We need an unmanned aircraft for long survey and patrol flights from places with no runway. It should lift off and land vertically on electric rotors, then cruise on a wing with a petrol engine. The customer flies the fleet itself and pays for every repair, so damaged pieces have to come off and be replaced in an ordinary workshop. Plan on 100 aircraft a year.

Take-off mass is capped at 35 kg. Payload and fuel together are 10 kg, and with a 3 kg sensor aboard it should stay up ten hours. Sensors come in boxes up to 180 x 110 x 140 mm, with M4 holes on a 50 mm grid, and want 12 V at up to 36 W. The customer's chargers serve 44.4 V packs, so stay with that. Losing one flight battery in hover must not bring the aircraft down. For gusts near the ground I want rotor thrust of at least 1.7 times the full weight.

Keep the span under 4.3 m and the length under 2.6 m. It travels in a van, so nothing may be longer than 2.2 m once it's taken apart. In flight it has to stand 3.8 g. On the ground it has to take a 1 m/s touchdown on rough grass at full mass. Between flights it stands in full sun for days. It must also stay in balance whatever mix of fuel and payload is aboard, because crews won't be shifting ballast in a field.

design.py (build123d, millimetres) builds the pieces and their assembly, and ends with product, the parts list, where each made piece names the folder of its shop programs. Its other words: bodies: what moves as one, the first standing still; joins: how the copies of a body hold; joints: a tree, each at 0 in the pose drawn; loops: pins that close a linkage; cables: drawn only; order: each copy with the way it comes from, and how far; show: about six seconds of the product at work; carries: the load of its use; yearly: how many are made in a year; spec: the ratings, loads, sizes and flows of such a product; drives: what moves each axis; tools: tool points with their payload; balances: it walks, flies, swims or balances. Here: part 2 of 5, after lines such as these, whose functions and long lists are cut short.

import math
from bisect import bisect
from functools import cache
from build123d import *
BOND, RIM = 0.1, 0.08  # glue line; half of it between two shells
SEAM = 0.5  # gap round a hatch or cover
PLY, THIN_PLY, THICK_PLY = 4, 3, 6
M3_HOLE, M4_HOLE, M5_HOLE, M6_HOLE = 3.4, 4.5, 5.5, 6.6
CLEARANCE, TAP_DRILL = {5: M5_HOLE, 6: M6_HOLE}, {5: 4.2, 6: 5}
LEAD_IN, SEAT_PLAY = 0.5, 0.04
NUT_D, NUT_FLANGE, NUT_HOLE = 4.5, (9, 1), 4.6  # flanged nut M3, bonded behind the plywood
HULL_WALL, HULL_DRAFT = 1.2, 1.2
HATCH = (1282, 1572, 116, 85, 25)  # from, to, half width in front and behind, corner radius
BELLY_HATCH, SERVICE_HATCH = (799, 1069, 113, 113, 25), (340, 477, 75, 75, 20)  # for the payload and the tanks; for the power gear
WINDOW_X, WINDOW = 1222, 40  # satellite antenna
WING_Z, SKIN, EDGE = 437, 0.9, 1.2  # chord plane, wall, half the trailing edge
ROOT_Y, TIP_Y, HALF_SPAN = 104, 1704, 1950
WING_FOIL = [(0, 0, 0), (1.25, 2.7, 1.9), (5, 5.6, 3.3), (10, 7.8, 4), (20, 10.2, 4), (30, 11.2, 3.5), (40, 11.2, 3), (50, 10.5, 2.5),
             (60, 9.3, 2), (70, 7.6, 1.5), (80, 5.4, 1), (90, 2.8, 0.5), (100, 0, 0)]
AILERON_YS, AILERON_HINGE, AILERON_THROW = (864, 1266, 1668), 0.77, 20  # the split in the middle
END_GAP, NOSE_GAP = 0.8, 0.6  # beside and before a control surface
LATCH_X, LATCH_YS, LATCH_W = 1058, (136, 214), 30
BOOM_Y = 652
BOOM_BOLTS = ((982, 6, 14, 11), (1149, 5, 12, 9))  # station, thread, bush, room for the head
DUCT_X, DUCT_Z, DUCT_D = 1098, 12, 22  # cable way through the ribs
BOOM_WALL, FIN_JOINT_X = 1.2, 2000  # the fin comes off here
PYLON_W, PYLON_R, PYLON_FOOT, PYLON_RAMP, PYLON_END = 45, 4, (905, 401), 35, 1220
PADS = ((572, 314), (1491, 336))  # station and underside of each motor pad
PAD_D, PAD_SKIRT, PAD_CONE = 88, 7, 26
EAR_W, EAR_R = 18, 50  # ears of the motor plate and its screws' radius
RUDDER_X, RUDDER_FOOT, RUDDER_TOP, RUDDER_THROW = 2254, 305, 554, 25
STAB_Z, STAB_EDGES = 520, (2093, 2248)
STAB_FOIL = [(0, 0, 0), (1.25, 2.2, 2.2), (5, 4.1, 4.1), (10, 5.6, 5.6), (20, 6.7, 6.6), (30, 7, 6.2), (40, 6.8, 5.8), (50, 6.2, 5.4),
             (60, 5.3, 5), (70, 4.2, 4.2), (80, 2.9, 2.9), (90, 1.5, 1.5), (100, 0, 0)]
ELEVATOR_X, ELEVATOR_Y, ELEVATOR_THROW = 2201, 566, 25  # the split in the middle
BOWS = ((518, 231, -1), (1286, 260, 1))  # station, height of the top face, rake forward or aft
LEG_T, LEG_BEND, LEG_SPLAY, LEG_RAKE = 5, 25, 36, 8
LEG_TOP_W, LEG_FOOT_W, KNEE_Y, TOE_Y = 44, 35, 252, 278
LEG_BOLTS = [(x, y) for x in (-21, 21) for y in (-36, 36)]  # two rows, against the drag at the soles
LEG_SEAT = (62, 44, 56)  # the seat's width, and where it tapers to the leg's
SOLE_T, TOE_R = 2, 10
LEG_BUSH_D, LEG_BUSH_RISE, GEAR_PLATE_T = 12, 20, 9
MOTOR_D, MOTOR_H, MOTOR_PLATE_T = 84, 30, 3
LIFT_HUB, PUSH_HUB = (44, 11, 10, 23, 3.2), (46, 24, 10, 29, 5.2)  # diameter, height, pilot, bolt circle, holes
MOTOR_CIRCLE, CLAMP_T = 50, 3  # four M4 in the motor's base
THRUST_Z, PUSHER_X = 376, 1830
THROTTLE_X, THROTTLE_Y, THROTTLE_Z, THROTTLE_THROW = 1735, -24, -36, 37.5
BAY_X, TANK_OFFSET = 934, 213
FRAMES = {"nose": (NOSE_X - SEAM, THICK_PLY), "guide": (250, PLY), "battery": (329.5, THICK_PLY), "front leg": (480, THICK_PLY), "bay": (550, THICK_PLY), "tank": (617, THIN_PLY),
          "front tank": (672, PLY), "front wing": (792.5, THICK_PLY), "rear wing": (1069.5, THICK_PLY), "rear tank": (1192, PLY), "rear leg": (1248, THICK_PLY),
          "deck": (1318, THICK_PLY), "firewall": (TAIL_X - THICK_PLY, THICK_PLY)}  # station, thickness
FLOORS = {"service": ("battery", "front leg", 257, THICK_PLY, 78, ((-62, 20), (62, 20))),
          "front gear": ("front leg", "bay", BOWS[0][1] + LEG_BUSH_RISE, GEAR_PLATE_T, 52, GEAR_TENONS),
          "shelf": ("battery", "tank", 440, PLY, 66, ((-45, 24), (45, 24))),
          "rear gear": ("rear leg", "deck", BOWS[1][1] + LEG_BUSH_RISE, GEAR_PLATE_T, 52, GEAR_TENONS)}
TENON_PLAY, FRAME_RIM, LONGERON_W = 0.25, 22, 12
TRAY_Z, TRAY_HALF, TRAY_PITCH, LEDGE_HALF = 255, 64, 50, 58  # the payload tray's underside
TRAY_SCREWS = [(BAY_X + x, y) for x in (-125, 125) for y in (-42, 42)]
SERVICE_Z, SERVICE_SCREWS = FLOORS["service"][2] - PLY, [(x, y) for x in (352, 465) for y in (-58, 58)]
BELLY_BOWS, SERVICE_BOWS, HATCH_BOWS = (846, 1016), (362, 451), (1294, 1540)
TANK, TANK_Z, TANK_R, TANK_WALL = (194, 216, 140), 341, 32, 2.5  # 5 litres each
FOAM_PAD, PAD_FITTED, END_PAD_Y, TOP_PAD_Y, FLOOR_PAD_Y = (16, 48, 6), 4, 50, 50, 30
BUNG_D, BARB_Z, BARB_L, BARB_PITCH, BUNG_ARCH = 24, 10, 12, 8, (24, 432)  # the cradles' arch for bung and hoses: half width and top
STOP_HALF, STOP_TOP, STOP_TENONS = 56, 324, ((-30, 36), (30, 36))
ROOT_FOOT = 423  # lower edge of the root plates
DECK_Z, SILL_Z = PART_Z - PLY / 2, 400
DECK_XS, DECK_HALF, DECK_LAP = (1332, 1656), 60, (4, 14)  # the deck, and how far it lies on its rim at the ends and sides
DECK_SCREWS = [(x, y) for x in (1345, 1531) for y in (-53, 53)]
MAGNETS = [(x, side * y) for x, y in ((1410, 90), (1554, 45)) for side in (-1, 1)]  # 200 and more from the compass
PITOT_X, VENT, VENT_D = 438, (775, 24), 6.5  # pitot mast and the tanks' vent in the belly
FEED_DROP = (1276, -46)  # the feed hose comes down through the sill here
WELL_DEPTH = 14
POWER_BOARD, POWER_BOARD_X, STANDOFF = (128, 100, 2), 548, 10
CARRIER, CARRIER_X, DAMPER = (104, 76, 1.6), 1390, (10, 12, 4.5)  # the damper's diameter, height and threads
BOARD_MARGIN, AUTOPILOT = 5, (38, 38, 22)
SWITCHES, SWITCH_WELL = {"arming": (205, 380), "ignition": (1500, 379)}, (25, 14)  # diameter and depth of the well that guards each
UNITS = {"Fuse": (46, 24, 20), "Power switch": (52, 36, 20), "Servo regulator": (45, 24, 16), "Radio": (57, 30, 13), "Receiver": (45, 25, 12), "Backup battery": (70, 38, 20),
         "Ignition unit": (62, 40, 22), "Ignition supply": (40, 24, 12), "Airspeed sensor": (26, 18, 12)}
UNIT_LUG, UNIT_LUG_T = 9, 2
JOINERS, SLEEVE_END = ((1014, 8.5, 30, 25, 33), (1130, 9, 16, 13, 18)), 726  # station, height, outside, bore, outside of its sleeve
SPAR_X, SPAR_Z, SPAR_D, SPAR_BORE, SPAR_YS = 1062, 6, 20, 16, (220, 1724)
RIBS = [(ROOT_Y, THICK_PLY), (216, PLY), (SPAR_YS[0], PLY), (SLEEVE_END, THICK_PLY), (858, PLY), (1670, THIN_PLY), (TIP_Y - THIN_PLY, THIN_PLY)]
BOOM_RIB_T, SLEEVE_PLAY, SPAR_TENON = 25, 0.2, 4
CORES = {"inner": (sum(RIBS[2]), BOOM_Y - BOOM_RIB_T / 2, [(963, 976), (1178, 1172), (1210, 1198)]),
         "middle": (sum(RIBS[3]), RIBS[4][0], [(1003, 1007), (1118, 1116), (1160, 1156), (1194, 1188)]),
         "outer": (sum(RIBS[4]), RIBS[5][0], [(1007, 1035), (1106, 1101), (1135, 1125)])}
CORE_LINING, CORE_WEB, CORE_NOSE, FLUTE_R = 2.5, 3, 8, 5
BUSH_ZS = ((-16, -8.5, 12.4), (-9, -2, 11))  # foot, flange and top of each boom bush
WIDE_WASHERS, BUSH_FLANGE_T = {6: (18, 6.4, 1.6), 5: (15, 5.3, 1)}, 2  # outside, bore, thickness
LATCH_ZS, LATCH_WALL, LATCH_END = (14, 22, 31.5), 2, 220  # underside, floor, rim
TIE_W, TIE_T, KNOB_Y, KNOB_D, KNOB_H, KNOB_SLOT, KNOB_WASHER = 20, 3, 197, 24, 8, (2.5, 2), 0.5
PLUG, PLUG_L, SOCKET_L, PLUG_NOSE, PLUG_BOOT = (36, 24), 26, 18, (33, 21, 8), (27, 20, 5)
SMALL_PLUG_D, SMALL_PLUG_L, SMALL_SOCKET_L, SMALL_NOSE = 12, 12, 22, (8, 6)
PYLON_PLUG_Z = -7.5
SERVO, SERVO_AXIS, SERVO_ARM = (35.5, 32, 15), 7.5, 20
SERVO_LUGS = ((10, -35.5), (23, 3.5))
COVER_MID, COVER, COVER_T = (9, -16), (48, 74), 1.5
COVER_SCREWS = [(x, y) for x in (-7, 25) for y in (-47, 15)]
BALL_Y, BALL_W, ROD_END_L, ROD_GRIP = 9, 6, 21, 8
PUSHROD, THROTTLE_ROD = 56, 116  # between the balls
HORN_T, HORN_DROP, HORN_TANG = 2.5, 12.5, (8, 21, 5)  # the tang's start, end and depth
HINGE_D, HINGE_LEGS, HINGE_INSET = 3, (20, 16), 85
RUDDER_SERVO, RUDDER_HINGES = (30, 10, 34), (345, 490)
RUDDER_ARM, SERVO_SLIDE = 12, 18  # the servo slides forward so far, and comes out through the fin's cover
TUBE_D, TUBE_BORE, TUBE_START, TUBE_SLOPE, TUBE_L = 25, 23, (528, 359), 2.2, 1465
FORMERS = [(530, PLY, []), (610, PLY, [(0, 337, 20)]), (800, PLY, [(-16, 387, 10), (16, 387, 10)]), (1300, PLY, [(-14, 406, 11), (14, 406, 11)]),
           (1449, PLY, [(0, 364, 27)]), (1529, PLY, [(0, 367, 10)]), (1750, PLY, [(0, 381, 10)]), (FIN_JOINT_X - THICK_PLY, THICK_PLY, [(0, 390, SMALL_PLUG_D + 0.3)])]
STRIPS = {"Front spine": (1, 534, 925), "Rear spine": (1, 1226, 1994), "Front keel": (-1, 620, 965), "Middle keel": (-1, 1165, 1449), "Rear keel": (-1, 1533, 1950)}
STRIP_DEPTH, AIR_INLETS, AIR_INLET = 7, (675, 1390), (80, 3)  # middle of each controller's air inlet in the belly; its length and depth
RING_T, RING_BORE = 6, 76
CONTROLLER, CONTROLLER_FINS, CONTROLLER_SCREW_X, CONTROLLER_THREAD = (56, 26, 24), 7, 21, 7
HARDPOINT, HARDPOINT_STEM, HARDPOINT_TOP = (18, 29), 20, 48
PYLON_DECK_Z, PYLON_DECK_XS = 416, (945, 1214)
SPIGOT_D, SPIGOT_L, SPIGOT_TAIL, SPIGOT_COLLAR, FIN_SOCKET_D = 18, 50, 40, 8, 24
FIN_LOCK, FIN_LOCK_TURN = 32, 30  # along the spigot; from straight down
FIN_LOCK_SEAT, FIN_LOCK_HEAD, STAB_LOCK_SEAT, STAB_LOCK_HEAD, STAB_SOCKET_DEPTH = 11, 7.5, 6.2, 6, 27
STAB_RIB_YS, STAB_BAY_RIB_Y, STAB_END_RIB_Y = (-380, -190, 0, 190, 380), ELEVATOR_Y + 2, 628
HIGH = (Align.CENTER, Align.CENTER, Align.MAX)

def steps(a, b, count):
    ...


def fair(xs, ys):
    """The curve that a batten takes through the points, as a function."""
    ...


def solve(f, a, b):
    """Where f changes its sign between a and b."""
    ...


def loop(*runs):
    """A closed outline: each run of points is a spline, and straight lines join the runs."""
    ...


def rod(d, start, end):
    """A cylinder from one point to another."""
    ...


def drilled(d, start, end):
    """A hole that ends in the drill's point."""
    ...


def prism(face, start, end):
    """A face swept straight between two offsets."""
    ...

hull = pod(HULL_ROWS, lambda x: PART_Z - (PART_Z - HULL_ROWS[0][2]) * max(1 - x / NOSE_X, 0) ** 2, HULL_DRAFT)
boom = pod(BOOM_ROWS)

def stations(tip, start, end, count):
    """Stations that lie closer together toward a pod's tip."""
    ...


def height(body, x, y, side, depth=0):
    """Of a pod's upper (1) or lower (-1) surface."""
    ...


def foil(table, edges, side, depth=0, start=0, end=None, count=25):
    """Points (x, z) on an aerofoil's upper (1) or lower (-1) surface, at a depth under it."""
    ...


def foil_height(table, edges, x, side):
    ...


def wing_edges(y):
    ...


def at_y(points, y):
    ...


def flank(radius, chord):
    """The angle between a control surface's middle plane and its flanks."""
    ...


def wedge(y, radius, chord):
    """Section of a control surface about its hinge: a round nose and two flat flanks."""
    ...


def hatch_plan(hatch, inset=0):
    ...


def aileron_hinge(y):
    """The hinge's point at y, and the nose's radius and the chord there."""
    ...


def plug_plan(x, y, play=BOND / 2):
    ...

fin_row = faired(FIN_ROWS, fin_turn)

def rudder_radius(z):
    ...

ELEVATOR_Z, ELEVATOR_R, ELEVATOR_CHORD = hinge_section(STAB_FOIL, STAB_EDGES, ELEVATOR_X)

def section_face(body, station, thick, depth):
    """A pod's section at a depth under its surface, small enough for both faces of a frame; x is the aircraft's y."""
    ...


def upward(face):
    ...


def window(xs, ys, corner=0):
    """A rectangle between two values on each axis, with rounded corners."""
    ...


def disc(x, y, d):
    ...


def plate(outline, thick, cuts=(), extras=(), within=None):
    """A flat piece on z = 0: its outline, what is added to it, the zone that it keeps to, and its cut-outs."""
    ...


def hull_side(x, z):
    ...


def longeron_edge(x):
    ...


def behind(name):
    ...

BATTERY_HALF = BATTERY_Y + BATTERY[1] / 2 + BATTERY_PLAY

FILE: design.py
@cache
def make_longeron():
    xs = stations(0, behind("nose") + BOND, FRAMES["firewall"][0] - BOND, 24)
    return plate(Face(loop([(x, longeron_edge(x), 0) for x in xs], [(x, longeron_edge(x) - LONGERON_W, 0) for x in xs[::-1]])), PLY)


def floor(name, cuts):
    """A floor between two frames, with tenons through both; x from the front one's rear face."""
    before, after, _, thick, half, tenons = FLOORS[name]
    long = FRAMES[after][0] - behind(before)
    tongues = [window((-FRAMES[before][1], long + FRAMES[after][1]), (y - w / 2, y + w / 2)) for y, w in tenons]
    return plate(window((0, long), (-half, half)), thick, [face.moved(Pos(-behind(before), 0, 0)) for face in cuts], tongues)


def on_floor(name, x, y, top=True, turn=0):
    return Pos(x, y, FLOORS[name][2] + FLOORS[name][3] * top) * Rot(0 if top else 180, 0, turn)


def on_deck(x, y, top=True, turn=0):
    return Pos(x, y, DECK_Z + PLY * top) * Rot(0 if top else 180, 0, turn)


def on_service_floor(x, y):
    return Pos(x, y, SERVICE_Z + PLY)


# The piece that each unit is screwed to, and the places of its copies, the left one first. The radios lie over a metre from the ignition.
UNIT_PLACES = {"Fuse": ("Power shelf", [on_floor("shelf", 372, side * 44, False) for side in (-1, 1)]),
               "Power switch": ("Power shelf", [on_floor("shelf", 444, side * 44, False) for side in (-1, 1)]),
               "Servo regulator": ("Power shelf", [on_floor("shelf", x, 0, False) for x in (446, 376)]),
               "Airspeed sensor": ("Front floor", [on_service_floor(374, 0)]), "Radio": ("Front floor", [on_service_floor(409, -44)]), "Receiver": ("Front floor", [on_service_floor(409, 44)]),
               "Backup battery": ("Avionics deck", [on_deck(1478, 0, turn=90)]), "Ignition supply": ("Avionics deck", [on_deck(1535, 0, turn=90)]),
               "Ignition unit": ("Avionics deck", [on_deck(1596, 0, turn=90)])}


def unit_screws(name):
    return [place * Pos(side * (UNITS[name][0] + UNIT_LUG) / 2, 0, UNIT_LUG_T) for place in UNIT_PLACES[name][1] for side in (-1, 1)]


def unit_holes(piece):
    return [disc(p.position.X, p.position.Y, NUT_HOLE) for name, (base, _) in UNIT_PLACES.items() if base == piece for p in unit_screws(name)]


def board_holes(size):
    return [(a * (size[0] / 2 - BOARD_MARGIN), b * (size[1] / 2 - BOARD_MARGIN)) for a in (-1, 1) for b in (-1, 1)]


PILOT_D = 1.6  # for tapping screws 2.2


@cache
def make_front_floor():
    """It comes off with the service hatch, and carries the radios and the pitot."""
    return plate(hatch_plan(SERVICE_HATCH, 3), PLY, [disc(PITOT_X, 0, LEG_BUSH_D + BOND), *(disc(x, y, M4_HOLE) for x, y in SERVICE_SCREWS), *unit_holes("Front floor")])


@cache
def make_service_ledge():
    (front, _), (back, y) = SERVICE_SCREWS[0], SERVICE_SCREWS[-1]
    return floor("service", [window((front - 8, back + 7), (11 - y, y - 11), 6), window((front + 11, back - 11), (-y - 10, y + 10), 6), *(disc(*at, 8 + BOND) for at in SERVICE_SCREWS)])


@cache
def make_gear_plate():
    return floor("front gear", [disc(BOWS[0][0] + x, y, LEG_BUSH_D + BOND) for x, y in LEG_BOLTS])


TANK_END = TANK_OFFSET - TANK[0] / 2  # from the payload bay's middle


@cache
def make_payload_ledge():
    """One lies under each tank, in its cradle, and reaches out over the tray; x from the payload bay's middle."""
    end = FRAMES["rear tank"][0] - BAY_X - BOND
    cuts = [window((behind("rear wing") - BAY_X + 14, end - 10), (12 - LEDGE_HALF, LEDGE_HALF - 12), 12), window((0, TANK_END + 3), (-26, 26)),
            *(disc(x - BAY_X, y, 8 + BOND) for x, y in TRAY_SCREWS if x > BAY_X)]
    return plate(window((TANK_END, end), (-LEDGE_HALF, LEDGE_HALF)), THICK_PLY, cuts)


@cache
def make_power_shelf():
    return floor("shelf", [window((POWER_BOARD_X - 50, POWER_BOARD_X + 50), (-46, 46), 20), *(disc(POWER_BOARD_X + x, y, M3_HOLE) for x, y in board_holes(POWER_BOARD)), *unit_holes("Power shelf")])


@cache
def make_battery_tray():
    half, (end, thick) = BATTERY_HALF - BOND, FRAMES["battery"]
    vents = [window((x, x + 60), (side * 10, side * 46), 8) for x in (165, 260) for side in (-1, 1)]
    return plate(window((FRAMES["nose"][0], end), (-half, half)), PLY, vents, [window((end - 1, end + thick), (-30, 30))])


TRAY_GRID = [(BAY_X + TRAY_PITCH * a, TRAY_PITCH * b) for a in (-1, 0, 1) for b in (-1, 0, 1)]  # threaded bushes M4 for the payload
STOP_X = TANK_END - PAD_FITTED - THICK_PLY


@cache
def make_payload_tray():
    lightening = [*(disc(BAY_X + a * TRAY_PITCH / 2, b * TRAY_PITCH / 2, 34) for a in (-1, 1) for b in (-1, 1))]
    mortises = [window((BAY_X + side * (STOP_X - TENON_PLAY / 2), BAY_X + side * (STOP_X + THICK_PLY + TENON_PLAY / 2)), (y - (w + TENON_PLAY) / 2, y + (w + TENON_PLAY) / 2))
                for side in (-1, 1) for y, w in STOP_TENONS]
    holes = [*(disc(x, y, 8 + BOND) for x, y in TRAY_GRID), *(disc(x, y, M4_HOLE) for x, y in TRAY_SCREWS)]
    return plate(window((BELLY_HATCH[0] + 1.5, BELLY_HATCH[1] - 1.5), (-TRAY_HALF, TRAY_HALF), 8), THICK_PLY, [*holes, *lightening, *mortises])


@cache
def make_tank_stop():
    """It stands on the payload tray, and keeps a tank home while the tray is in."""
    foot = TRAY_Z + THICK_PLY
    return plate(window((-STOP_HALF, STOP_HALF), (foot, STOP_TOP)), THICK_PLY, [window((-36, 36), (foot + 12, STOP_TOP - 24), 10)],
                 [window((y - w / 2, y + w / 2), (TRAY_Z, foot + 1)) for y, w in STOP_TENONS])


def belly_bow(x):
    """Under the tray, with an arm out to each edge of the hatch."""
    half = BELLY_HATCH[2] - 6
    inner = (upward(section_face(hull, x, THICK_PLY, 12)) & window((-200, 200), (TRAY_Z, 600))).faces()[0]
    return plate(section_face(hull, x, THICK_PLY, HULL_WALL + BOND), THICK_PLY, [inner, window((-TRAY_HALF - SEAM, TRAY_HALF + SEAM), (TRAY_Z, TANK_Z))], within=window((-half, half), (0, TANK_Z)))


@cache
def make_front_belly_bow():
    return belly_bow(BELLY_BOWS[0])


@cache
def make_rear_belly_bow():
    return belly_bow(BELLY_BOWS[1])


def service_bow(x):
    half = SERVICE_HATCH[2] - 6
    return plate(section_face(hull, x, THICK_PLY, HULL_WALL + BOND), THICK_PLY, within=window((-half, half), (0, SERVICE_Z)))


@cache
def make_front_service_bow():
    return service_bow(SERVICE_BOWS[0])


@cache
def make_rear_service_bow():
    return service_bow(SERVICE_BOWS[1])


def hatch_bow(x, half):
    inner = (upward(section_face(hull, x, PLY, 15)) & window((18 - half, half - 18), (0, 600))).faces()[0]
    return plate(section_face(hull, x, PLY, HULL_WALL + BOND), PLY, [inner], within=window((-half, half), (SILL_Z + PLY + THIN_PLY, 600)))


@cache
def make_front_hatch_bow():
    return hatch_bow(HATCH_BOWS[0], 102)


@cache
def make_rear_hatch_bow():
    return hatch_bow(HATCH_BOWS[1], 78)


@cache
def make_hatch_frame():
    return plate(hatch_plan(HATCH, 7), THIN_PLY, [hatch_plan((1310, 1535, 90, 68, 25)), *(disc(x, y, 10 + BOND) for x, y in MAGNETS)])


def hull_plan(start, end, z):
    edge = [(x, hull_side(x, z), 0) for x in steps(start, end, 13)]
    return Face(loop(edge, [(x, -y, 0) for x, y, _ in edge[::-1]]))


@cache
def make_hatch_sill():
    start = behind("rear leg") + BOND
    cuts = [hatch_plan((1330, 1545, 86, 68, 15)), disc(*FEED_DROP, 8), window((start - 20, 1292), (-34, 34), 6), window((1585, 1700), (-52, 52), 12), *(disc(x, y, 10 + BOND) for x, y in MAGNETS)]
    return plate(hull_plan(start, FRAMES["firewall"][0] - BOND, SILL_Z + PLY), PLY, cuts)


DECK_HOLE = (1562, -34, 14)  # for the throttle servo's leads


@cache
def make_deck_rim():
    """Bonded under the longerons."""
    ends, sides = DECK_LAP
    cuts = [window((DECK_XS[0] + ends, DECK_XS[1] - ends), (sides - DECK_HALF, DECK_HALF - sides), 4), *(window((1400, 1490), (side * 64, side * 86), 10) for side in (-1, 1)),
            *(disc(x, y, NUT_HOLE) for x, y in DECK_SCREWS)]
    return plate(hull_plan(behind("deck") + BOND, FRAMES["firewall"][0] - BOND, DECK_Z - PLY), PLY, cuts)


@cache
def make_avionics_deck():
    """With its four screws out it tilts up through the top hatch, and uncovers the feed hose and the engine's nuts."""
    servo = [(throttle_link()["module"] * Pos(x, y, 0)).position for x, y in SERVO_LUGS]
    screws = [*((CARRIER_X + x, y) for x, y in board_holes(CARRIER)), *((p.X, p.Y) for p in servo), *DECK_SCREWS]
    cuts = [window((CARRIER_X - 36, CARRIER_X + 36), (-34, 34), 12), window((1452, 1508), (-26, 26), 10), disc(*DECK_HOLE), *(disc(x, y, M3_HOLE) for x, y in screws), *unit_holes("Avionics deck")]
    return plate(window(DECK_XS, (-DECK_HALF, DECK_HALF), 6), PLY, cuts)


@cache
def make_root_plate():
    """The face that the wing's root meets; y is the aircraft's z."""
    xs, (joiner, rise, _, _, sleeve) = steps(behind("front wing") + BOND, FRAMES["rear leg"][0] - BOND, 7), JOINERS[0]
    top = [(x, height(hull, x, ROOT_Y - SEAM, 1, HULL_WALL + BOND), 0) for x in xs]
    tie = window((LATCH_X - TIE_W / 2 - BOND, LATCH_X + TIE_W / 2 + BOND), (WING_Z + LATCH_ZS[1] - BOND, WING_Z + LATCH_ZS[1] + TIE_T + BOND))
    holes = [disc(x, WING_Z + z, sleeve + BOND) for x, z, _, _, sleeve in JOINERS] + [plug_plan(DUCT_X, WING_Z + DUCT_Z), window((818, 900), (438, 474), 16)]
    return plate(Face(loop(top, [(xs[-1], ROOT_FOOT, 0)], [(xs[0], ROOT_FOOT, 0)])), PLY, [tie, *holes], [disc(joiner, WING_Z + rise, sleeve + 26)])


def turned(profile):
    """A round piece about z, from its half section (radius, z)."""
    with BuildPart() as piece:
        with BuildSketch(Plane.XZ):
            Polygon(*profile, align=None)
        revolve(axis=Axis.Z)
    return piece.part


def stepped(lands, bore=0):
    """Half section of a turned piece from its lands (diameter, from, to), with a lead-in at each end."""
    points = [(d / 2, z) for d, start, end in lands for z in (start, end)]
    (r0, z0), (r1, z1) = points[0], points[-1]
    return [(bore / 2, z0), (r0 - LEAD_IN, z0), (r0, z0 + LEAD_IN), *points[1:-1], (r1, z1 - LEAD_IN), (r1 - LEAD_IN, z1), (bore / 2, z1)]


THREADED_BUSH = [(8, -THICK_PLY + 0.3, 0), (14, 0, 2)]
LEG_BUSH = [(LEG_BUSH_D, 0, LEG_BUSH_RISE - 2), (20, LEG_BUSH_RISE - 2, LEG_BUSH_RISE), (LEG_BUSH_D, LEG_BUSH_RISE, LEG_BUSH_RISE + GEAR_PLATE_T - 0.3)]


@cache
def make_threaded_bush():
    return turned(stepped(THREADED_BUSH, 4))


@cache
def make_leg_bush():
    """A screw and a wide washer from above clamp the gear plate against its flange."""
    return turned(stepped(LEG_BUSH, 6))


def tank_body(depth):
    with BuildPart() as body:
        Box(*(size - 2 * depth for size in TANK))
        fillet(body.edges(), TANK_R - depth)
    return body.part


@cache
def make_tank():
    with BuildPart() as tank:
        add(tank_body(0))
        add(tank_body(TANK_WALL), mode=Mode.SUBTRACT)
        add(rod(BUNG_D, (0, 0, 0), (0, 0, TANK[2])), mode=Mode.SUBTRACT)  # in the roof, so that the tank vents at its top
    return tank.part


@cache
def make_foam_pad():
    wide, long, thick = FOAM_PAD
    return plate(window((-wide / 2, wide / 2), (-long / 2, long / 2), 3), thick)


@cache
def make_antenna_well():
    with BuildPart() as well:
        with BuildSketch():
            RectangleRounded(WINDOW + 6, WINDOW + 6, 4)
        extrude(amount=WELL_DEPTH)
        with BuildSketch(Plane.XY.offset(1.6)):
            RectangleRounded(WINDOW, WINDOW, 2)
        extrude(amount=WELL_DEPTH, mode=Mode.SUBTRACT)
        Hole(4)  # for the lead
    return well.part


@cache
def make_switch_well():
    """Its flange is bonded on z = 0; the switch's lever ends level with it."""
    r, deep = (SWITCH_WELL[0] - BOND) / 2, SWITCH_WELL[1]
    return turned([(3.2, -deep - PLY), (r - LEAD_IN, -deep - PLY), (r, LEAD_IN - deep - PLY), (r, BOND), (r + 2, BOND), (r + 2, 1.2), (r - 1.6, 1.2), (r - 1.6, -deep), (3.2, -deep)])


def board(size):
    with BuildPart() as pcb:
        with BuildSketch():
            RectangleRounded(*size[:2], 3)
            with Locations(*board_holes(size)):
                Circle(1.6, mode=Mode.SUBTRACT)
        extrude(amount=size[2])
    return pcb.part


@cache
def make_power_board():
    return board(POWER_BOARD)


@cache
def make_carrier_board():
    return board(CARRIER)


# ================================================================ legs
def leg_sizes(top):
    """Of half a bow: the flat top's length, the slant's length, the foot's length, and how far the foot is raked."""
    bend = math.radians(90 - LEG_SPLAY)
    drop = top - SOLE_T - LEG_T
    outer, inner = (LEG_BEND + LEG_T) * math.tan(bend / 2), LEG_BEND * math.tan(bend / 2)
    slant = drop / math.sin(bend) - outer - inner
    return KNEE_Y - drop / math.tan(bend) - outer, slant, TOE_Y - KNEE_Y - inner, slant * math.sin(bend) * math.tan(math.radians(LEG_RAKE))


def foot_plan(rake, long, inset=0):
    with BuildSketch() as plan:
        with Locations((rake, inset)):
            Rectangle(LEG_FOOT_W - 2 * inset, long - 2 * inset, align=(Align.CENTER, Align.MIN))
        fillet(plan.vertices().group_by(Axis.Y)[-1], TOE_R - inset)
    return plan.face()


def seat_plan(flat):
    """Half the bow's flat top, widened for two rows of bolts."""
    width, start, end = LEG_SEAT
    edge = [(width / 2, 0), (width / 2, start), (LEG_TOP_W / 2, end), (LEG_TOP_W / 2, flat)]
    return Face(loop(*[[(x, y, 0)] for x, y in edge + [(-x, y) for x, y in edge[::-1]]]))


def bow(top):
    """A spring bow, raked toward +x; its top face lies on z = 0."""
    flat, slant, foot, rake = leg_sizes(top)
    bend, wide, narrow = 90 - LEG_SPLAY, LEG_TOP_W / 2, LEG_FOOT_W / 2
    shoulder = Pos(0, flat, -LEG_T - LEG_BEND) * Rot(-bend, 0, 0) * Pos(0, 0, LEG_T + LEG_BEND)
    knee = shoulder * Pos(0, slant, LEG_BEND)
    with BuildPart() as leg:
        extrude(seat_plan(flat), LEG_T, dir=(0, 0, -1))
        revolve(Plane.XZ.offset(-flat) * window((-wide, wide), (-LEG_T, 0)), Axis((0, flat, -LEG_T - LEG_BEND), (-1, 0, 0)), bend)
        taper = Face(loop([(-wide, 0, 0)], [(wide, 0, 0)], [(rake + narrow, slant, 0)], [(rake - narrow, slant, 0)]))
        add(shoulder * prism(taper, (0, 0, 0), (0, 0, -LEG_T)))
        revolve(knee * (Plane.XZ * window((rake - narrow, rake + narrow), (-LEG_BEND - LEG_T, -LEG_BEND))), Axis(knee.position, (1, 0, 0)), bend)
        add(knee * Rot(bend, 0, 0) * prism(foot_plan(rake, foot), (0, 0, -LEG_BEND), (0, 0, -LEG_BEND - LEG_T)))
        mirror(about=Plane.XZ)
        with Locations(*LEG_BOLTS):
            Hole(M6_HOLE / 2, LEG_T)
    return leg.part


@cache
def make_front_legs():
    return bow(BOWS[0][1])


@cache
def make_rear_legs():
    return bow(BOWS[1][1])


@cache
def make_sole():
    return plate(foot_plan(0, leg_sizes(BOWS[0][1])[2], 0.5), SOLE_T)


# ================================================================ control surfaces and their drives
def unit_vector(place, axis):
    return (place * Pos(*axis)).position - place.position


def flip(place):
    """The place that mirrors this one on the left side, for a piece that is itself mirrored or symmetric in y."""
    left = lambda v: Vector(v.X, -v.Y, v.Z)
    return Plane(origin=left(place.position), x_dir=left(unit_vector(place, (1, 0, 0))), z_dir=left(unit_vector(place, (0, 0, 1)))).location


def sided(place, hand):
    return place if hand > 0 else flip(place)


def frame_along(origin, hinge, aft):
    """A place whose y runs along a hinge and whose x is as near to aft as can be."""
    hinge = hinge.normalized()
    x = (aft - hinge * aft.dot(hinge)).normalized()
    return Plane(origin=origin, x_dir=x, z_dir=x.cross(hinge)).location


def aileron_place(y):
    """On the right wing's hinge at y: x along the aileron's middle plane."""
    at = aileron_hinge(y)[0]
    return frame_along(at, aileron_hinge(AILERON_YS[-1])[0] - aileron_hinge(AILERON_YS[0])[0], Vector(wing_edges(y)[1], y, 0) - at)


def surface_sizes(kind):
    """Middle of a control surface, its half length, and the nose radius and chord at its inner and outer end."""
    if kind == "elevator":
        return frame_along(Vector(ELEVATOR_X, (ELEVATOR_Y + END_GAP) / 2, ELEVATOR_Z), Vector(0, 1, 0), Vector(1, 0, 0)), (ELEVATOR_Y - END_GAP) / 2, [(ELEVATOR_R, ELEVATOR_CHORD)] * 2
    ys = AILERON_YS[:2] if kind == "inner aileron" else AILERON_YS[1:]
    return aileron_place(sum(ys) / 2), (ys[1] - ys[0]) / 2 - END_GAP, [aileron_hinge(y)[1:] for y in ys]


def nose_at(kind, y):
    _, half, (inner, outer) = surface_sizes(kind)
    return [a + (b - a) * (y + half) / (2 * half) for a, b in zip(inner, outer)]


def hinge_ys(kind):
    half = surface_sizes(kind)[1]
    return (HINGE_INSET - half, half - HINGE_INSET)


def hinge_bore(radius, throw):
    """Room in a nose for the fixed leg of a hinge to swing."""
    return math.ceil(2 * (HINGE_D / math.cos(math.radians(throw)) + 1.66 * radius * math.tan(math.radians(throw)) + 0.2)) / 2


HORN_Y = BALL_Y - COVER_MID[1] - BALL_W / 2 - 0.5 - HORN_T / 2  # from the surface's middle, the same way on both sides


def horn_place(kind, hand):
    """On the lower flank, where the nose runs into it."""
    radius, chord = nose_at(kind, hand * HORN_Y)
    return Pos(0, HORN_Y, 0) * Rot(0, -flank(radius, chord), 0) * Pos(0, 0, -radius - BOND / 2)


def surface_holes(kind, hand):
    """y and counterbore of each hinge."""
    throw = ELEVATOR_THROW if kind == "elevator" else AILERON_THROW
    return [(hand * y, hinge_bore(nose_at(kind, y)[0], throw)) for y in hinge_ys(kind)]


def surface(kind, hand):
    _, half, (inner, outer) = surface_sizes(kind)
    start, end, deep = HORN_TANG
    with BuildPart() as flap:
        add(Solid.make_loft([wedge(-hand * half, *inner), wedge(hand * half, *outer)], ruled=True))
        with BuildSketch(Plane(horn_place(kind, hand))):
            with Locations(((start + end) / 2, 0)):
                SlotCenterToCenter(end - start, HORN_T + BOND)
        extrude(amount=deep + 0.3, mode=Mode.SUBTRACT)
        for y, bore in surface_holes(kind, hand):
            add([drilled(bore, (-15, y, 0), (3, y, 0)), rod(HINGE_D + BOND, (0, y, 0), (HINGE_LEGS[1] + 1, y, 0))], mode=Mode.SUBTRACT)
    return flap.part


@cache
def make_left_inner_aileron():
    return surface("inner aileron", -1)


@cache
def make_right_inner_aileron():
    return surface("inner aileron", 1)


@cache
def make_left_outer_aileron():
    return surface("outer aileron", -1)


@cache
def make_right_outer_aileron():
    return surface("outer aileron", 1)


@cache
def make_elevator():
    return surface("elevator", 1)


@cache
def linkages():
    """Each pushrod drive: the surface's and the servo's place and the ball at the horn, from the panel's chord plane."""
    links = []
    for kind in ("inner aileron", "outer aileron", "elevator"):
        for hand in (-1, 1):
            hinge = sided(surface_sizes(kind)[0], hand)
            ball = (hinge * horn_place(kind, 1 if kind == "elevator" else hand) * Pos(0, HORN_T / 2 + 0.5 + BALL_W / 2, -HORN_DROP)).position
            axis, y = unit_vector(hinge, (0, 1, 0)), hinge.position.Y
            table, edges = (STAB_FOIL, STAB_EDGES) if kind == "elevator" else (WING_FOIL, wing_edges(y))
            under = lambda x: Vector(x, y, foil_height(table, edges, x, -1) + SKIN + (BOND if kind == "elevator" else 2 * BOND))
            start = hinge.position.X - PUSHROD
            module = frame_along(under(start), axis, under(start + 30) - under(start - 10))
            reach = (module.inverse() * Pos(ball)).position
            drop = reach.Z - (SERVO_AXIS - SERVO_ARM)
            module *= Pos(reach.X - math.sqrt(PUSHROD ** 2 - drop ** 2), reach.Y - BALL_Y, 0)
            links.append({"name": f"{'left' if hand < 0 else 'right'} {kind}", "kind": kind, "hand": hand, "panel": 0 if kind == "elevator" else hand, "hinge": hinge, "module": module, "ball": ball})
    return links


@cache
def throttle_link():
    """The throttle servo hangs under the deck, its arm pointing down."""
    ball = Vector(THROTTLE_X, THROTTLE_Y - BALL_W / 2, THRUST_Z + THROTTLE_Z - SERVO_ARM)
    drop = DECK_Z - SERVO_AXIS - SERVO_ARM - ball.Z
    return {"module": Pos(THROTTLE_X - math.sqrt(THROTTLE_ROD ** 2 - drop ** 2), ball.Y + BALL_Y, DECK_Z) * Rot(180, 0, 0), "ball": ball}


def cover_plan(grow=0):
    return window(*[(mid - size / 2 - grow, mid + size / 2 + grow) for mid, size in zip(COVER_MID, COVER)], 4 + grow)


def servo_window(link):
    at, x = (link["module"] * Pos(0, 0, -SKIN / 2)).position, unit_vector(link["module"], (1, 0, 0))
    return cover_plan(SEAM).moved(Pos(at.X, at.Y, 0) * Rot(0, 0, math.degrees(math.atan2(x.Y, x.X))))


@cache
def make_servo_cover():
    holes = [disc(x, y, M3_HOLE) for x, y in (*SERVO_LUGS, *COVER_SCREWS)]
    return plate(cover_plan(), COVER_T, [window((-11.5, 11.5), (0.8, 7), 2), *holes])


@cache
def make_servo_frame():
    return plate(cover_plan(4), PLY, [window((-11, 29), (-40, 8), 2), *(disc(x, y, NUT_HOLE) for x, y in COVER_SCREWS)])


@cache
def make_horn():
    """x along the flank, y up into the surface."""
    start, end, deep = HORN_TANG
    with BuildPart() as horn:
        with BuildSketch():
            with BuildLine():
                Polyline((2.5, -HORN_DROP - 3.5), (end + 3, -2), (end + 3, 0), (end, 0), (end, deep), (start, deep), (start, 0), (start - 3, 0), (-3.5, -HORN_DROP + 2.5))
                RadiusArc((-3.5, -HORN_DROP + 2.5), (2.5, -HORN_DROP - 3.5), -math.hypot(3.5, 2.5))
            make_face()
            with Locations((0, -HORN_DROP)):
                Circle(1.55, mode=Mode.SUBTRACT)
        extrude(amount=HORN_T, dir=(0, 0, 1))
    return horn.part


def rear_spar_place(hinge, radius):
    """Square to the surface's middle plane, its x along the hinge, its rear face a little before the nose."""
    return hinge * Plane.YZ.offset(-radius - 1 - THICK_PLY).location


def spar_heights(place, table, edges_at, along):
    """The room between the skins at the spar's rear face, in the spar's own y."""
    def over(v, side):
        p = (place * Pos(along, v, THICK_PLY)).position
        return p.Z - foil_height(table, edges_at(p.Y), p.X, side) + side * (SKIN + BOND)
    return [solve(lambda v: over(v, side), -20, 20) for side in (-1, 1)]


def wing_spar_place():
    ends = [rear_spar_place(aileron_place(y), aileron_hinge(y)[1]) for y in AILERON_YS[::2]]
    along = (ends[1].position - ends[0].position).normalized()
    normal = unit_vector(ends[0], (0, 0, 1))
    return Plane(origin=ends[0].position, x_dir=along, z_dir=normal - along * normal.dot(along)).location


def wing_spar_holes():
    """Where the hinges' legs cross the rear spar."""
    back = wing_spar_place().inverse()
    holes = []
    for kind in ("inner aileron", "outer aileron"):
        for y in hinge_ys(kind):
            place = back * surface_sizes(kind)[0] * Pos(0, y, 0)
            way = unit_vector(place, (-1, 0, 0))
            at = place.position + way * ((THICK_PLY / 2 - place.position.Z) / way.Z)
            holes.append((at.X, at.Y))
    return holes


def rear_spar(corners, holes, tenons=()):
    return plate(Face(loop(*[[(*p, 0)] for p in corners])), THICK_PLY, [disc(x, y, HINGE_D + BOND) for x, y in holes], tenons)


def along_wing_spar(y):
    place = wing_spar_place()
    return (y - place.position.Y) / unit_vector(place, (1, 0, 0)).Y


@cache
def make_wing_rear_spar():
    """A tenon at each end clocks the rib there."""
    ends = [along_wing_spar(y) for y in (sum(RIBS[4]) + 2 * BOND, RIBS[5][0] - 2 * BOND)]
    near, far = (spar_heights(wing_spar_place(), WING_FOIL, wing_edges, u) for u in ends)
    tenons = window((along_wing_spar(RIBS[4][0] + BOND), along_wing_spar(sum(RIBS[5]) - BOND)), (-SPAR_TENON / 2, SPAR_TENON / 2))
    return rear_spar([(ends[0], near[0]), (ends[1], far[0]), (ends[1], far[1]), (ends[0], near[1])], wing_spar_holes(), [tenons])

def stab_spar_place():
    return rear_spar_place(Pos(ELEVATOR_X, 0, ELEVATOR_Z), ELEVATOR_R)


def stab_spar_holes():
    return [(hand * surface_sizes("elevator")[0].position.Y + y, 0) for hand in (-1, 1) for y in hinge_ys("elevator")]


@cache
def make_stabiliser_rear_spar():
    low, high = spar_heights(stab_spar_place(), STAB_FOIL, lambda y: STAB_EDGES, 0)
    half = STAB_BAY_RIB_Y - BOND
    return rear_spar([(-half, low), (half, low), (half, high), (-half, high)], stab_spar_holes())


def rudder_heights():
    return steps(RUDDER_FOOT, RUDDER_TOP, 14)


@cache
def make_rudder():
    """About its hinge, which is z."""
    section = lambda z: wedge(0, rudder_radius(z), fin_row(z)[1] - RUDDER_X).moved(Pos(0, 0, z) * Rot(90, 0, 0))
    with BuildPart() as rudder:
        add(Solid.make_loft([section(z) for z in rudder_heights()]))
        with BuildSketch(Plane.XY.offset(RUDDER_TOP)):  # the servo's arm slides in from the front
            with Locations((-RUDDER_ARM / 2, 0)):
                SlotCenterToCenter(RUDDER_ARM, 8.4)
            with Locations((RUDDER_ARM / 2, 0)):
                SlotCenterToCenter(RUDDER_ARM, 4.2)
        extrude(amount=-3.2, mode=Mode.SUBTRACT)
        with BuildSketch(Plane.XZ):  # and leaves sideways past the nose
            with Locations((RUDDER_ARM + 2.5 - SERVO_SLIDE, RUDDER_TOP)):
                Polygon((0, 0), (-6, 0), (-6, -9.2), (0, -3.2), align=None)
        extrude(amount=10, both=True, mode=Mode.SUBTRACT)
        for z in RUDDER_HINGES:
            add([rod(hinge_bore(rudder_radius(z), RUDDER_THROW), (-15, 0, z), (3, 0, z)), rod(HINGE_D + BOND, (0, 0, z), (HINGE_LEGS[1] + 1, 0, z))], mode=Mode.SUBTRACT)
    return rudder.part


# ================================================================ inside the wing
def rib_outline(table, edges, end=None):
    """Inside the skins, cut off square where it grows thin or meets the rear spar."""
    depth = SKIN + BOND
    thin = solve(lambda x: foil_height(table, edges, x, 1) - foil_height(table, edges, x, -1) - 2 * depth - 4, (edges[0] + edges[1]) / 2, edges[1])
    upper, lower = ([(x, z, 0) for x, z in foil(table, edges, side, depth, end=min(end or thin, thin), count=15)] for side in (1, -1))
    face = upward(Face(loop(upper[:0:-1] + lower)))
    return (face & window((0, min(upper[-1][0], lower[-1][0]) - 0.01), (-50, 50))).faces()[0]


def wing_tubes(y):
    """x, z and hole of the sleeves and the spar that pass at y."""
    return sorted([(x, z, sleeve + BOND) for x, z, _, _, sleeve in JOINERS if y < SLEEVE_END] + [(SPAR_X, SPAR_Z, SPAR_D + BOND)] * (y >= SPAR_YS[0]))


def rib(number):
    y, thick = RIBS[number]
    cuts = [disc(*tube) for tube in wing_tubes(y)]
    if y < LATCH_END:
        half = LATCH_W / 2 + LATCH_WALL + BOND
        cuts.append(window((LATCH_X - half, LATCH_X + half), (LATCH_ZS[0] - BOND, 60)))
    if y < BOOM_Y:
        cuts += [plug_plan(DUCT_X, DUCT_Z) if y == ROOT_Y else disc(DUCT_X, DUCT_Z, DUCT_D), window((wing_edges(y)[0] + 22, JOINERS[0][0] - 24), (-2, 14), 7)]
    elif y < AILERON_YS[0]:
        cuts.append(disc(DUCT_X, DUCT_Z, DUCT_D / 2))
    if number in (4, 5):
        play = TENON_PLAY / 2
        corners = [(wing_spar_place() * Pos(along_wing_spar(y + thick / 2), v * (SPAR_TENON / 2 + play), THICK_PLY / 2 + w * (THICK_PLY / 2 + play))).position for v, w in ((-1, -1), (1, -1), (1, 1), (-1, 1))]
        cuts.append(Face(loop(*[[(p.X, p.Z, 0)] for p in corners])))
    return plate(rib_outline(WING_FOIL, wing_edges(y + thick)), thick, cuts)


@cache
def make_root_rib():
    return rib(0)


@cache
def make_latch_rib():
    return rib(1)


@cache
def make_wing_rib_a():
    return rib(2)


@cache
def make_wing_rib_c():
    return rib(3)


@cache
def make_wing_rib_d():
    return rib(4)


@cache
def make_wing_rib_h():
    return rib(5)


@cache
def make_tip_rib():
    return rib(6)


@cache
def core_place(bay):
    """The flat underside of a core of the right wing."""
    near, far, webs = CORES[bay]
    under = lambda x, y: Vector(x, y, foil_height(WING_FOIL, wing_edges(y), x, -1) + SKIN + 2 * BOND)
    middle, span = (near + far) / 2, under(SPAR_X, far) - under(SPAR_X, near)
    origin = (under(SPAR_X, near) + under(SPAR_X, far)) / 2
    return frame_along(origin, span, under(sum(webs[-1]) / 2, middle) - under(SPAR_X - 20, middle))


@cache
def core_section(bay, end):
    """At the inner (0) or outer (1) end of a core, in its own frame: the points of its curved outline, and the circles (x, z, radius) at the roof of each flute."""
    y, webs = CORES[bay][end], [web[end] for web in CORES[bay][2]]
    edges, depth, back = wing_edges(y), SKIN + BOND, core_place(bay).inverse()
    own = lambda x, z: tuple((back * Pos(x, y, z)).position)[::2]
    upper = [own(*p) for p in foil(WING_FOIL, edges, 1, depth, end=webs[-1], count=19)]
    lower = [own(*p) for p in foil(WING_FOIL, edges, -1, depth, end=edges[0] + 0.2 * (edges[1] - edges[0]), count=11)]
    outline = upper[:0:-1] + [(x, max(z, 0)) for x, z in lower[:-1]] + [(lower[-1][0], 0)]
    below = [own(*p) for p in foil(WING_FOIL, edges, 1, depth + CORE_LINING + FLUTE_R, start=edges[0] + CORE_NOSE, count=25)]
    roof = fair(*zip(*below))
    tubes = [(*own(x, z), d / 2) for x, z, d in wing_tubes(CORES[bay][0])]
    walls = sorted([(upper[0][0], upper[0][0] + CORE_NOSE), (upper[-1][0] - CORE_WEB, upper[-1][0]), *((x - r - CORE_WEB, x + r + CORE_WEB) for x, _, r in tubes),
                    *((own(x, 0)[0] - CORE_WEB / 2, own(x, 0)[0] + CORE_WEB / 2) for x in webs[:-1])])
    flutes = [[(x, roof(x), FLUTE_R) for x in (before[1] + FLUTE_R, after[0] - FLUTE_R)] for before, after in zip(walls, walls[1:])]
    return outline, flutes + [[tube] for tube in tubes]


def core_ends(bay):
    half = (CORES[bay][1] - CORES[bay][0]) / 2 - BOND
    return (-half, half)


def flute(circles, y):
    """Section of a flute, open to the underside: upright sides, and a roof over one circle or two."""
    (x0, z0, r), (x1, z1, _) = circles[0], circles[-1]
    top = math.pi / 2 + math.atan2(z1 - z0, x1 - x0)
    arc = lambda x, z, start, end: Edge.make_three_point_arc(*((x + r * math.cos(a), y, z + r * math.sin(a)) for a in steps(start, end, 3)))
    arcs = [arc(x0, z0, math.pi, top), arc(x1, z1, top, 0)]
    lines = [Edge.make_line(a, b) for a, b in ((arcs[1] @ 1, (x1 + r, y, -FLUTE_R)), ((x1 + r, y, -FLUTE_R), (x0 - r, y, -FLUTE_R)), ((x0 - r, y, -FLUTE_R), arcs[0] @ 0))]
    return Wire([arcs[0], *([Edge.make_line(arcs[0] @ 1, arcs[1] @ 0)] if len(circles) > 1 else []), arcs[1], *lines])


def core_pockets(bay, hand):
    """Plan and depth of the pockets for the servos and their frames."""
    pockets = []
    for link in linkages():
        if bay == "outer" and link["panel"] == hand:
            at = sided(core_place(bay), hand).inverse() * link["module"]
            lying = Pos(at.position.X, at.position.Y, 0) * Rot(0, 0, at.orientation.Z)
            pockets += [(lying * cover_plan(4 + SEAM), PLY + 2.5), (lying * window((-12, 31), (-43, 12), FLUTE_R), SERVO[2] + 1)]
    return pockets


def wing_core(bay, hand):
    sections, ys = [core_section(bay, end) for end in (0, 1)], [hand * y for y in core_ends(bay)]
    with BuildPart() as core:
        add(Solid.make_loft([loop(at_y(outline, y), [(outline[0][0], y, 0)]) for (outline, _), y in zip(sections, ys)], ruled=True))
        add([Solid.make_loft([flute(circles, y * 1.001) for circles, y in zip(pair, ys)], ruled=True) for pair in zip(sections[0][1], sections[1][1])], mode=Mode.SUBTRACT)
        for plan, deep in core_pockets(bay, hand):
            add(prism(plan, (0, 0, -1), (0, 0, deep)), mode=Mode.SUBTRACT)
    return core.part


@cache
def make_left_inner_core():
    return wing_core("inner", -1)


@cache
def make_right_inner_core():
    return wing_core("inner", 1)


@cache
def make_left_middle_core():
    return wing_core("middle", -1)


@cache
def make_right_middle_core():
    return wing_core("middle", 1)


@cache
def make_left_outer_core():
    return wing_core("outer", -1)


@cache
def make_right_outer_core():
    return wing_core("outer", 1)


def boom_rib_blank():
    half = PLUG[0] / 2 + BOND / 2
    socket = window((DUCT_X - half, DUCT_X + half), (-30, PYLON_PLUG_Z + SEAM + SOCKET_L + BOND), 4.1)
    return plate(rib_outline(WING_FOIL, wing_edges(BOOM_Y + BOOM_RIB_T / 2), 1185), BOOM_RIB_T, [*(disc(*tube) for tube in wing_tubes(BOOM_Y)), socket])


def boom_rib_holes():
    """x, the bush's hole, the diameter of the seats, and their heights below and above."""
    return [(x, bush + 0.25, WIDE_WASHERS[thread][0] + 0.5, flange, top) for (x, thread, bush, _), (_, flange, top) in zip(BOOM_BOLTS, BUSH_ZS)]


@cache
def make_boom_rib():
    with BuildPart() as piece:
        add(boom_rib_blank())
        for x, hole, seat, low, high in boom_rib_holes():
            add([rod(d, (x, start, BOOM_RIB_T / 2), (x, end, BOOM_RIB_T / 2)) for d, start, end in ((hole, low, high), (seat, -20, low), (seat, high, 40))], mode=Mode.SUBTRACT)
    return piece.part


def boom_bush_lands(number):
    (_, thread, outside, _), (foot, flange, top) = BOOM_BOLTS[number], BUSH_ZS[number]
    return [(outside - SEAT_PLAY, foot, flange - BUSH_FLANGE_T), (WIDE_WASHERS[thread][0], flange - BUSH_FLANGE_T, flange), (outside - SEAT_PLAY, flange, top - 0.3)]


def boom_bush(number):
    """The boom's bolt clamps the rib between its flange and a wide washer; z from the chord plane."""
    return turned(stepped(boom_bush_lands(number), CLEARANCE[BOOM_BOLTS[number][1]]))


@cache
def make_front_boom_bush():
    return boom_bush(0)


@cache
def make_rear_boom_bush():
    return boom_bush(1)


def latch_window():
    """It lightens the latch's bed, under the tie."""
    return window((-7.5, 7.5), (ROOT_Y + 8 - KNOB_Y, -11), 5)


@cache
def make_latch_body():
    """A channel that takes the wing tie; the knob's axis is z, the root lies toward -y."""
    under, bed, rim = (z - LATCH_ZS[0] for z in LATCH_ZS)
    half = LATCH_W / 2
    with BuildPart() as latch:
        extrude(window((-half - LATCH_WALL, half + LATCH_WALL), (ROOT_Y - KNOB_Y, LATCH_END - KNOB_Y)), rim)
        add(prism(window((-half, half), (ROOT_Y - KNOB_Y - 20, LATCH_YS[1] - KNOB_Y), 5), (0, 0, bed), (0, 0, rim)), mode=Mode.SUBTRACT)
        add(prism(latch_window(), (0, 0, 0), (0, 0, bed)), mode=Mode.SUBTRACT)
        Hole(3)  # M6
    return latch.part


KNOB = [(6, LATCH_ZS[0] - LATCH_ZS[1] - TIE_T + 0.5, -2), (4.6, -2, 0), (KNOB_D, 0, KNOB_H)]


@cache
def make_latch_knob():
    """An M6 screw with a coin slot; it clamps the tie through its eye, over a wave washer."""
    with BuildPart() as knob:
        add(turned(stepped(KNOB)))
        with Locations((0, 0, KNOB_H)):
            Box(KNOB_D + 1, *KNOB_SLOT, align=HIGH, mode=Mode.SUBTRACT)
    return knob.part


@cache
def make_wing_tie():
    return plate(window((-TIE_W / 2, TIE_W / 2), (-KNOB_Y - 12, KNOB_Y + 12), 8), TIE_T, [disc(0, side * KNOB_Y, 6.4) for side in (-1, 1)])


# ================================================================ inside the booms
TUBE = Pos(TUBE_START[0], 0, TUBE_START[1]) * Rot(0, 90 - TUBE_SLOPE, 0)  # z runs aft along the boom's tube


def tube_z(x):
    return TUBE_START[1] + (x - TUBE_START[0]) * math.tan(math.radians(TUBE_SLOPE))


def along_tube(x):
    return TUBE * Pos(0, 0, (x - TUBE_START[0]) / math.cos(math.radians(TUBE_SLOPE)))


def seam_z(x, side):
    """Where a strip meets the crown (1) or the belly (-1) of the boom's shells."""
    return height(boom, x, PLY / 2, side, BOOM_WALL + BOND)


def strip_laps(name):
    """The formers that a strip crosses, and the height at which each is halved into it."""
    side, start, end = STRIPS[name]
    return {x: seam_z(x + thick / 2, side) - side * STRIP_DEPTH / 2 for x, thick, _ in FORMERS if start < x < end}


def strip(name):
    """It backs the shells' seam, and spaces and clocks the formers; y is the aircraft's z."""
    side, start, end = STRIPS[name]
    outer = [(x, seam_z(x, side), 0) for x in steps(start + BOND, end - BOND, 15)]
    inner = [(x, side * max(side * z - STRIP_DEPTH, side * tube_z(x) + TUBE_D / 2 + SEAM), 0) for x, z, _ in outer]
    laps = [window((x - TENON_PLAY / 2, x + PLY + TENON_PLAY / 2), (z, z - side * STRIP_DEPTH)) for x, z in strip_laps(name).items()]
    return plate(Face(loop(outer, inner[::-1])), PLY, laps)


@cache
def make_front_spine():
    return strip("Front spine")


@cache
def make_rear_spine():
    return strip("Rear spine")


@cache
def make_front_keel():
    return strip("Front keel")


@cache
def make_middle_keel():
    return strip("Middle keel")


@cache
def make_rear_keel():
    return strip("Rear keel")


def former(number):
    x, thick, holes = FORMERS[number]
    feet = [window((-7, 7), (z + RING_T, z + 25)) for pad, z in PADS if abs(x - pad) < PAD_D / 2]
    floor_z = max([z + RING_T for pad, z in PADS if abs(x - pad) < PAD_D / 2], default=0)
    half = (PLY + TENON_PLAY) / 2
    laps = [window((-half, half), (z, z + STRIPS[name][0] * STRIP_DEPTH)) for name in STRIPS for at, z in strip_laps(name).items() if at == x]
    cuts = [disc(0, tube_z(x + thick / 2), TUBE_D + 0.3), *(disc(*hole) for hole in holes), *laps]
    return plate(section_face(boom, x, thick, BOOM_WALL + BOND), thick, cuts, feet, window((-50, 50), (floor_z, 500)))


@cache
def make_boom_former_a():
    return former(0)


@cache
def make_boom_former_b():
    return former(1)


@cache
def make_boom_former_c():
    return former(2)


@cache
def make_boom_former_d():
    return former(3)


@cache
def make_boom_former_e():
    return former(4)


@cache
def make_boom_former_f():
    return former(5)


@cache
def make_boom_former_g():
    return former(6)


@cache
def make_boom_end_former():
    return former(7)


def pad_plan(inset):
    with BuildSketch() as plan:
        Circle(PAD_D / 2 - inset)
        SlotCenterToCenter(2 * EAR_R, EAR_W - 2 * inset)
    return plan.face()


@cache
def make_motor_ring():
    bore = (disc(0, 0, RING_BORE) & window((-36, 36), (-50, 50))).faces()[0]
    return plate(pad_plan(BOOM_WALL + BOND), RING_T, [bore, *(disc(side * EAR_R, 0, 4) for side in (-1, 1))])  # M4


def circle_of_four(diameter):
    return [(diameter / 2 * math.cos(a), diameter / 2 * math.sin(a)) for a in (math.radians(45 + 90 * k) for k in range(4))]


@cache
def make_motor_plate():
    """The motor's bell draws air from the boom's inlet over the controller's fins and through these windows."""
    holes = [*(disc(x, y, M4_HOLE) for x, y in circle_of_four(MOTOR_CIRCLE)), *(disc(side * EAR_R, 0, M4_HOLE) for side in (-1, 1)),
             *(disc(side * CONTROLLER_SCREW_X, 0, M3_HOLE) for side in (-1, 1))]
    air = [*(window((-11, 11), (side * 16, side * 36), 5) for side in (-1, 1)), *(window((side * 28.5, side * 36.5), (-13, 13), 3.5) for side in (-1, 1))]
    return plate(pad_plan(0), MOTOR_PLATE_T, [*holes, *air])


@cache
def make_propeller_clamp():
    return plate(disc(0, 0, 36), CLAMP_T, [disc(0, 0, LIFT_HUB[2]), *(disc(x, y, M3_HOLE) for x, y in circle_of_four(LIFT_HUB[3]))])


@cache
def make_pusher_clamp():
    return plate(disc(0, 0, 44), 4, [disc(0, 0, PUSH_HUB[2] + 0.3), *(disc(x, y, M5_HOLE) for x, y in circle_of_four(PUSH_HUB[3]))])


def hardpoint_place(number):
    """The hardpoint's z runs along the tube, and its y points up."""
    return along_tube(BOOM_BOLTS[number][0] + 1.5) * Rot(0, 0, 90) * Pos(0, 0, -HARDPOINT[0] / 2)


def hardpoint_seat(number):
    """In the hardpoint's own frame: the middle of the bush's seat, and the way down."""
    place = hardpoint_place(number).inverse() * Pos(BOOM_BOLTS[number][0], 0, WING_Z + BUSH_ZS[number][0])
    return place.position, unit_vector(place, (0, 0, -1))


def hardpoint_plan():
    """A closed eye round the boom's tube, and a stem for the bolt."""
    with BuildSketch() as plan:
        Circle(HARDPOINT[1] / 2)
        Rectangle(HARDPOINT_STEM, HARDPOINT_TOP, align=(Align.CENTER, Align.MIN))
        fillet([v for v in plan.vertices() if 0 < v.Y < HARDPOINT_TOP], 6)
        Circle((TUBE_D + BOND) / 2, mode=Mode.SUBTRACT)
    return plan.face()


def hardpoint(number):
    _, thread, bush, _ = BOOM_BOLTS[number]
    seat, down = hardpoint_seat(number)
    with BuildPart() as eye:
        extrude(hardpoint_plan(), HARDPOINT[0], dir=(0, 0, 1))
        add([rod(bush + 0.25, seat - down * 8, seat), rod(thread, seat, seat + down * (2 * thread + 2)), rod(TAP_DRILL[thread], seat, seat + down * (2 * thread + 6))], mode=Mode.SUBTRACT)
    return eye.part


@cache
def make_front_hardpoint():
    return hardpoint(0)


@cache
def make_rear_hardpoint():
    return hardpoint(1)


@cache
def make_pylon_deck():
    half = PYLON_W / 2 - BOOM_WALL - BOND
    stems = [(hardpoint_place(k) * Pos(0, PYLON_DECK_Z + PLY / 2 - tube_z(BOOM_BOLTS[k][0]), HARDPOINT[0] / 2)).position.X for k in (0, 1)]
    cuts = [window((x - HARDPOINT[0] / 2 - 0.5, x + HARDPOINT[0] / 2 + 0.5), (-HARDPOINT_STEM / 2 - BOND, HARDPOINT_STEM / 2 + BOND)) for x in stems]
    return plate(window(PYLON_DECK_XS, (-half, half)), PLY, [*cuts, plug_plan(DUCT_X, 0)])


SPIGOT_AT = TUBE * Pos(0, 0, TUBE_L + SPIGOT_COLLAR)  # the face that the fin's socket meets
SPIGOT = [(TUBE_BORE - BOND, -SPIGOT_COLLAR - SPIGOT_TAIL, -SPIGOT_COLLAR), (TUBE_D, -SPIGOT_COLLAR, 0), (SPIGOT_D - 0.06, 0, SPIGOT_L)]
FIN_SOCKET = [(FIN_SOCKET_D, 0, SPIGOT_L + 2)]
SPIGOT_BORES = ((14, 12), (19, -SPIGOT_COLLAR - 4))  # diameter and end of the bores that lighten it


def fin_lock(hand):
    """On the spigot's axis; z points out along the lock screw."""
    return SPIGOT_AT * Pos(0, 0, FIN_LOCK) * Rot(0, 0, hand * FIN_LOCK_TURN) * Rot(0, 90, 0)


@cache
def make_fin_spigot():
    with BuildPart() as spigot:
        add(turned(stepped(SPIGOT)))
        add([rod(bore, (0, 0, -100), (0, 0, end)) for bore, end in SPIGOT_BORES], mode=Mode.SUBTRACT)
        add(rod(4, (-20, 0, FIN_LOCK), (20, 0, FIN_LOCK)), mode=Mode.SUBTRACT)  # M4
    return spigot.part


def cross_hole(z, radius, seat, head, shank):
    return [rod(head, (seat, 0, z), (radius + 1, 0, z)), rod(shank, (0, 0, z), (radius, 0, z))]


@cache
def make_fin_socket():
    with BuildPart() as socket:
        add(turned(stepped(FIN_SOCKET, SPIGOT_D)))
        chamfer(socket.faces().sort_by(Axis.Z)[0].inner_wires()[0].edges(), LEAD_IN)
        add(cross_hole(FIN_LOCK, FIN_SOCKET_D / 2, FIN_LOCK_SEAT, FIN_LOCK_HEAD, M4_HOLE), mode=Mode.SUBTRACT)
    return socket.part


# ================================================================ inside the tail
FIN_FORMER_X = FIN_JOINT_X + SEAM
RUDDER_SERVO_Z = RUDDER_TOP + 2
RUDDER_SERVO_LUGS = [(x, RUDDER_SERVO[2] + 5.5) for x in (-16, -7)]  # from the output's axis and the case's foot
CORE_BACK = RUDDER_X - 9
CORE_WINDOWS = (((2060, 390), (2126, 318), (2222, 314), (2222, 390)), ((2076, 410), (2222, 410), (2222, 498), (2086, 498), (2076, 470)),
                ((2104, 542), (2190, 542), (2190, 606), (2136, 606)), ((2144, 622), (2280, 614), (2298, 694), (2204, 690), (2166, 660)))


def tail_plug_z(x):
    station, thick, ((_, z, _),) = FORMERS[-1]
    return z + tube_z(x) - tube_z(station + thick / 2)


@cache
def make_fin_former():
    holes = [disc(0, tube_z(FIN_FORMER_X + THICK_PLY / 2), FIN_SOCKET_D + 0.3), disc(0, tail_plug_z(FIN_FORMER_X + THICK_PLY / 2), SMALL_PLUG_D + 0.3)]
    return plate(section_face(boom, FIN_FORMER_X, THICK_PLY, SKIN + BOND), THICK_PLY, holes)
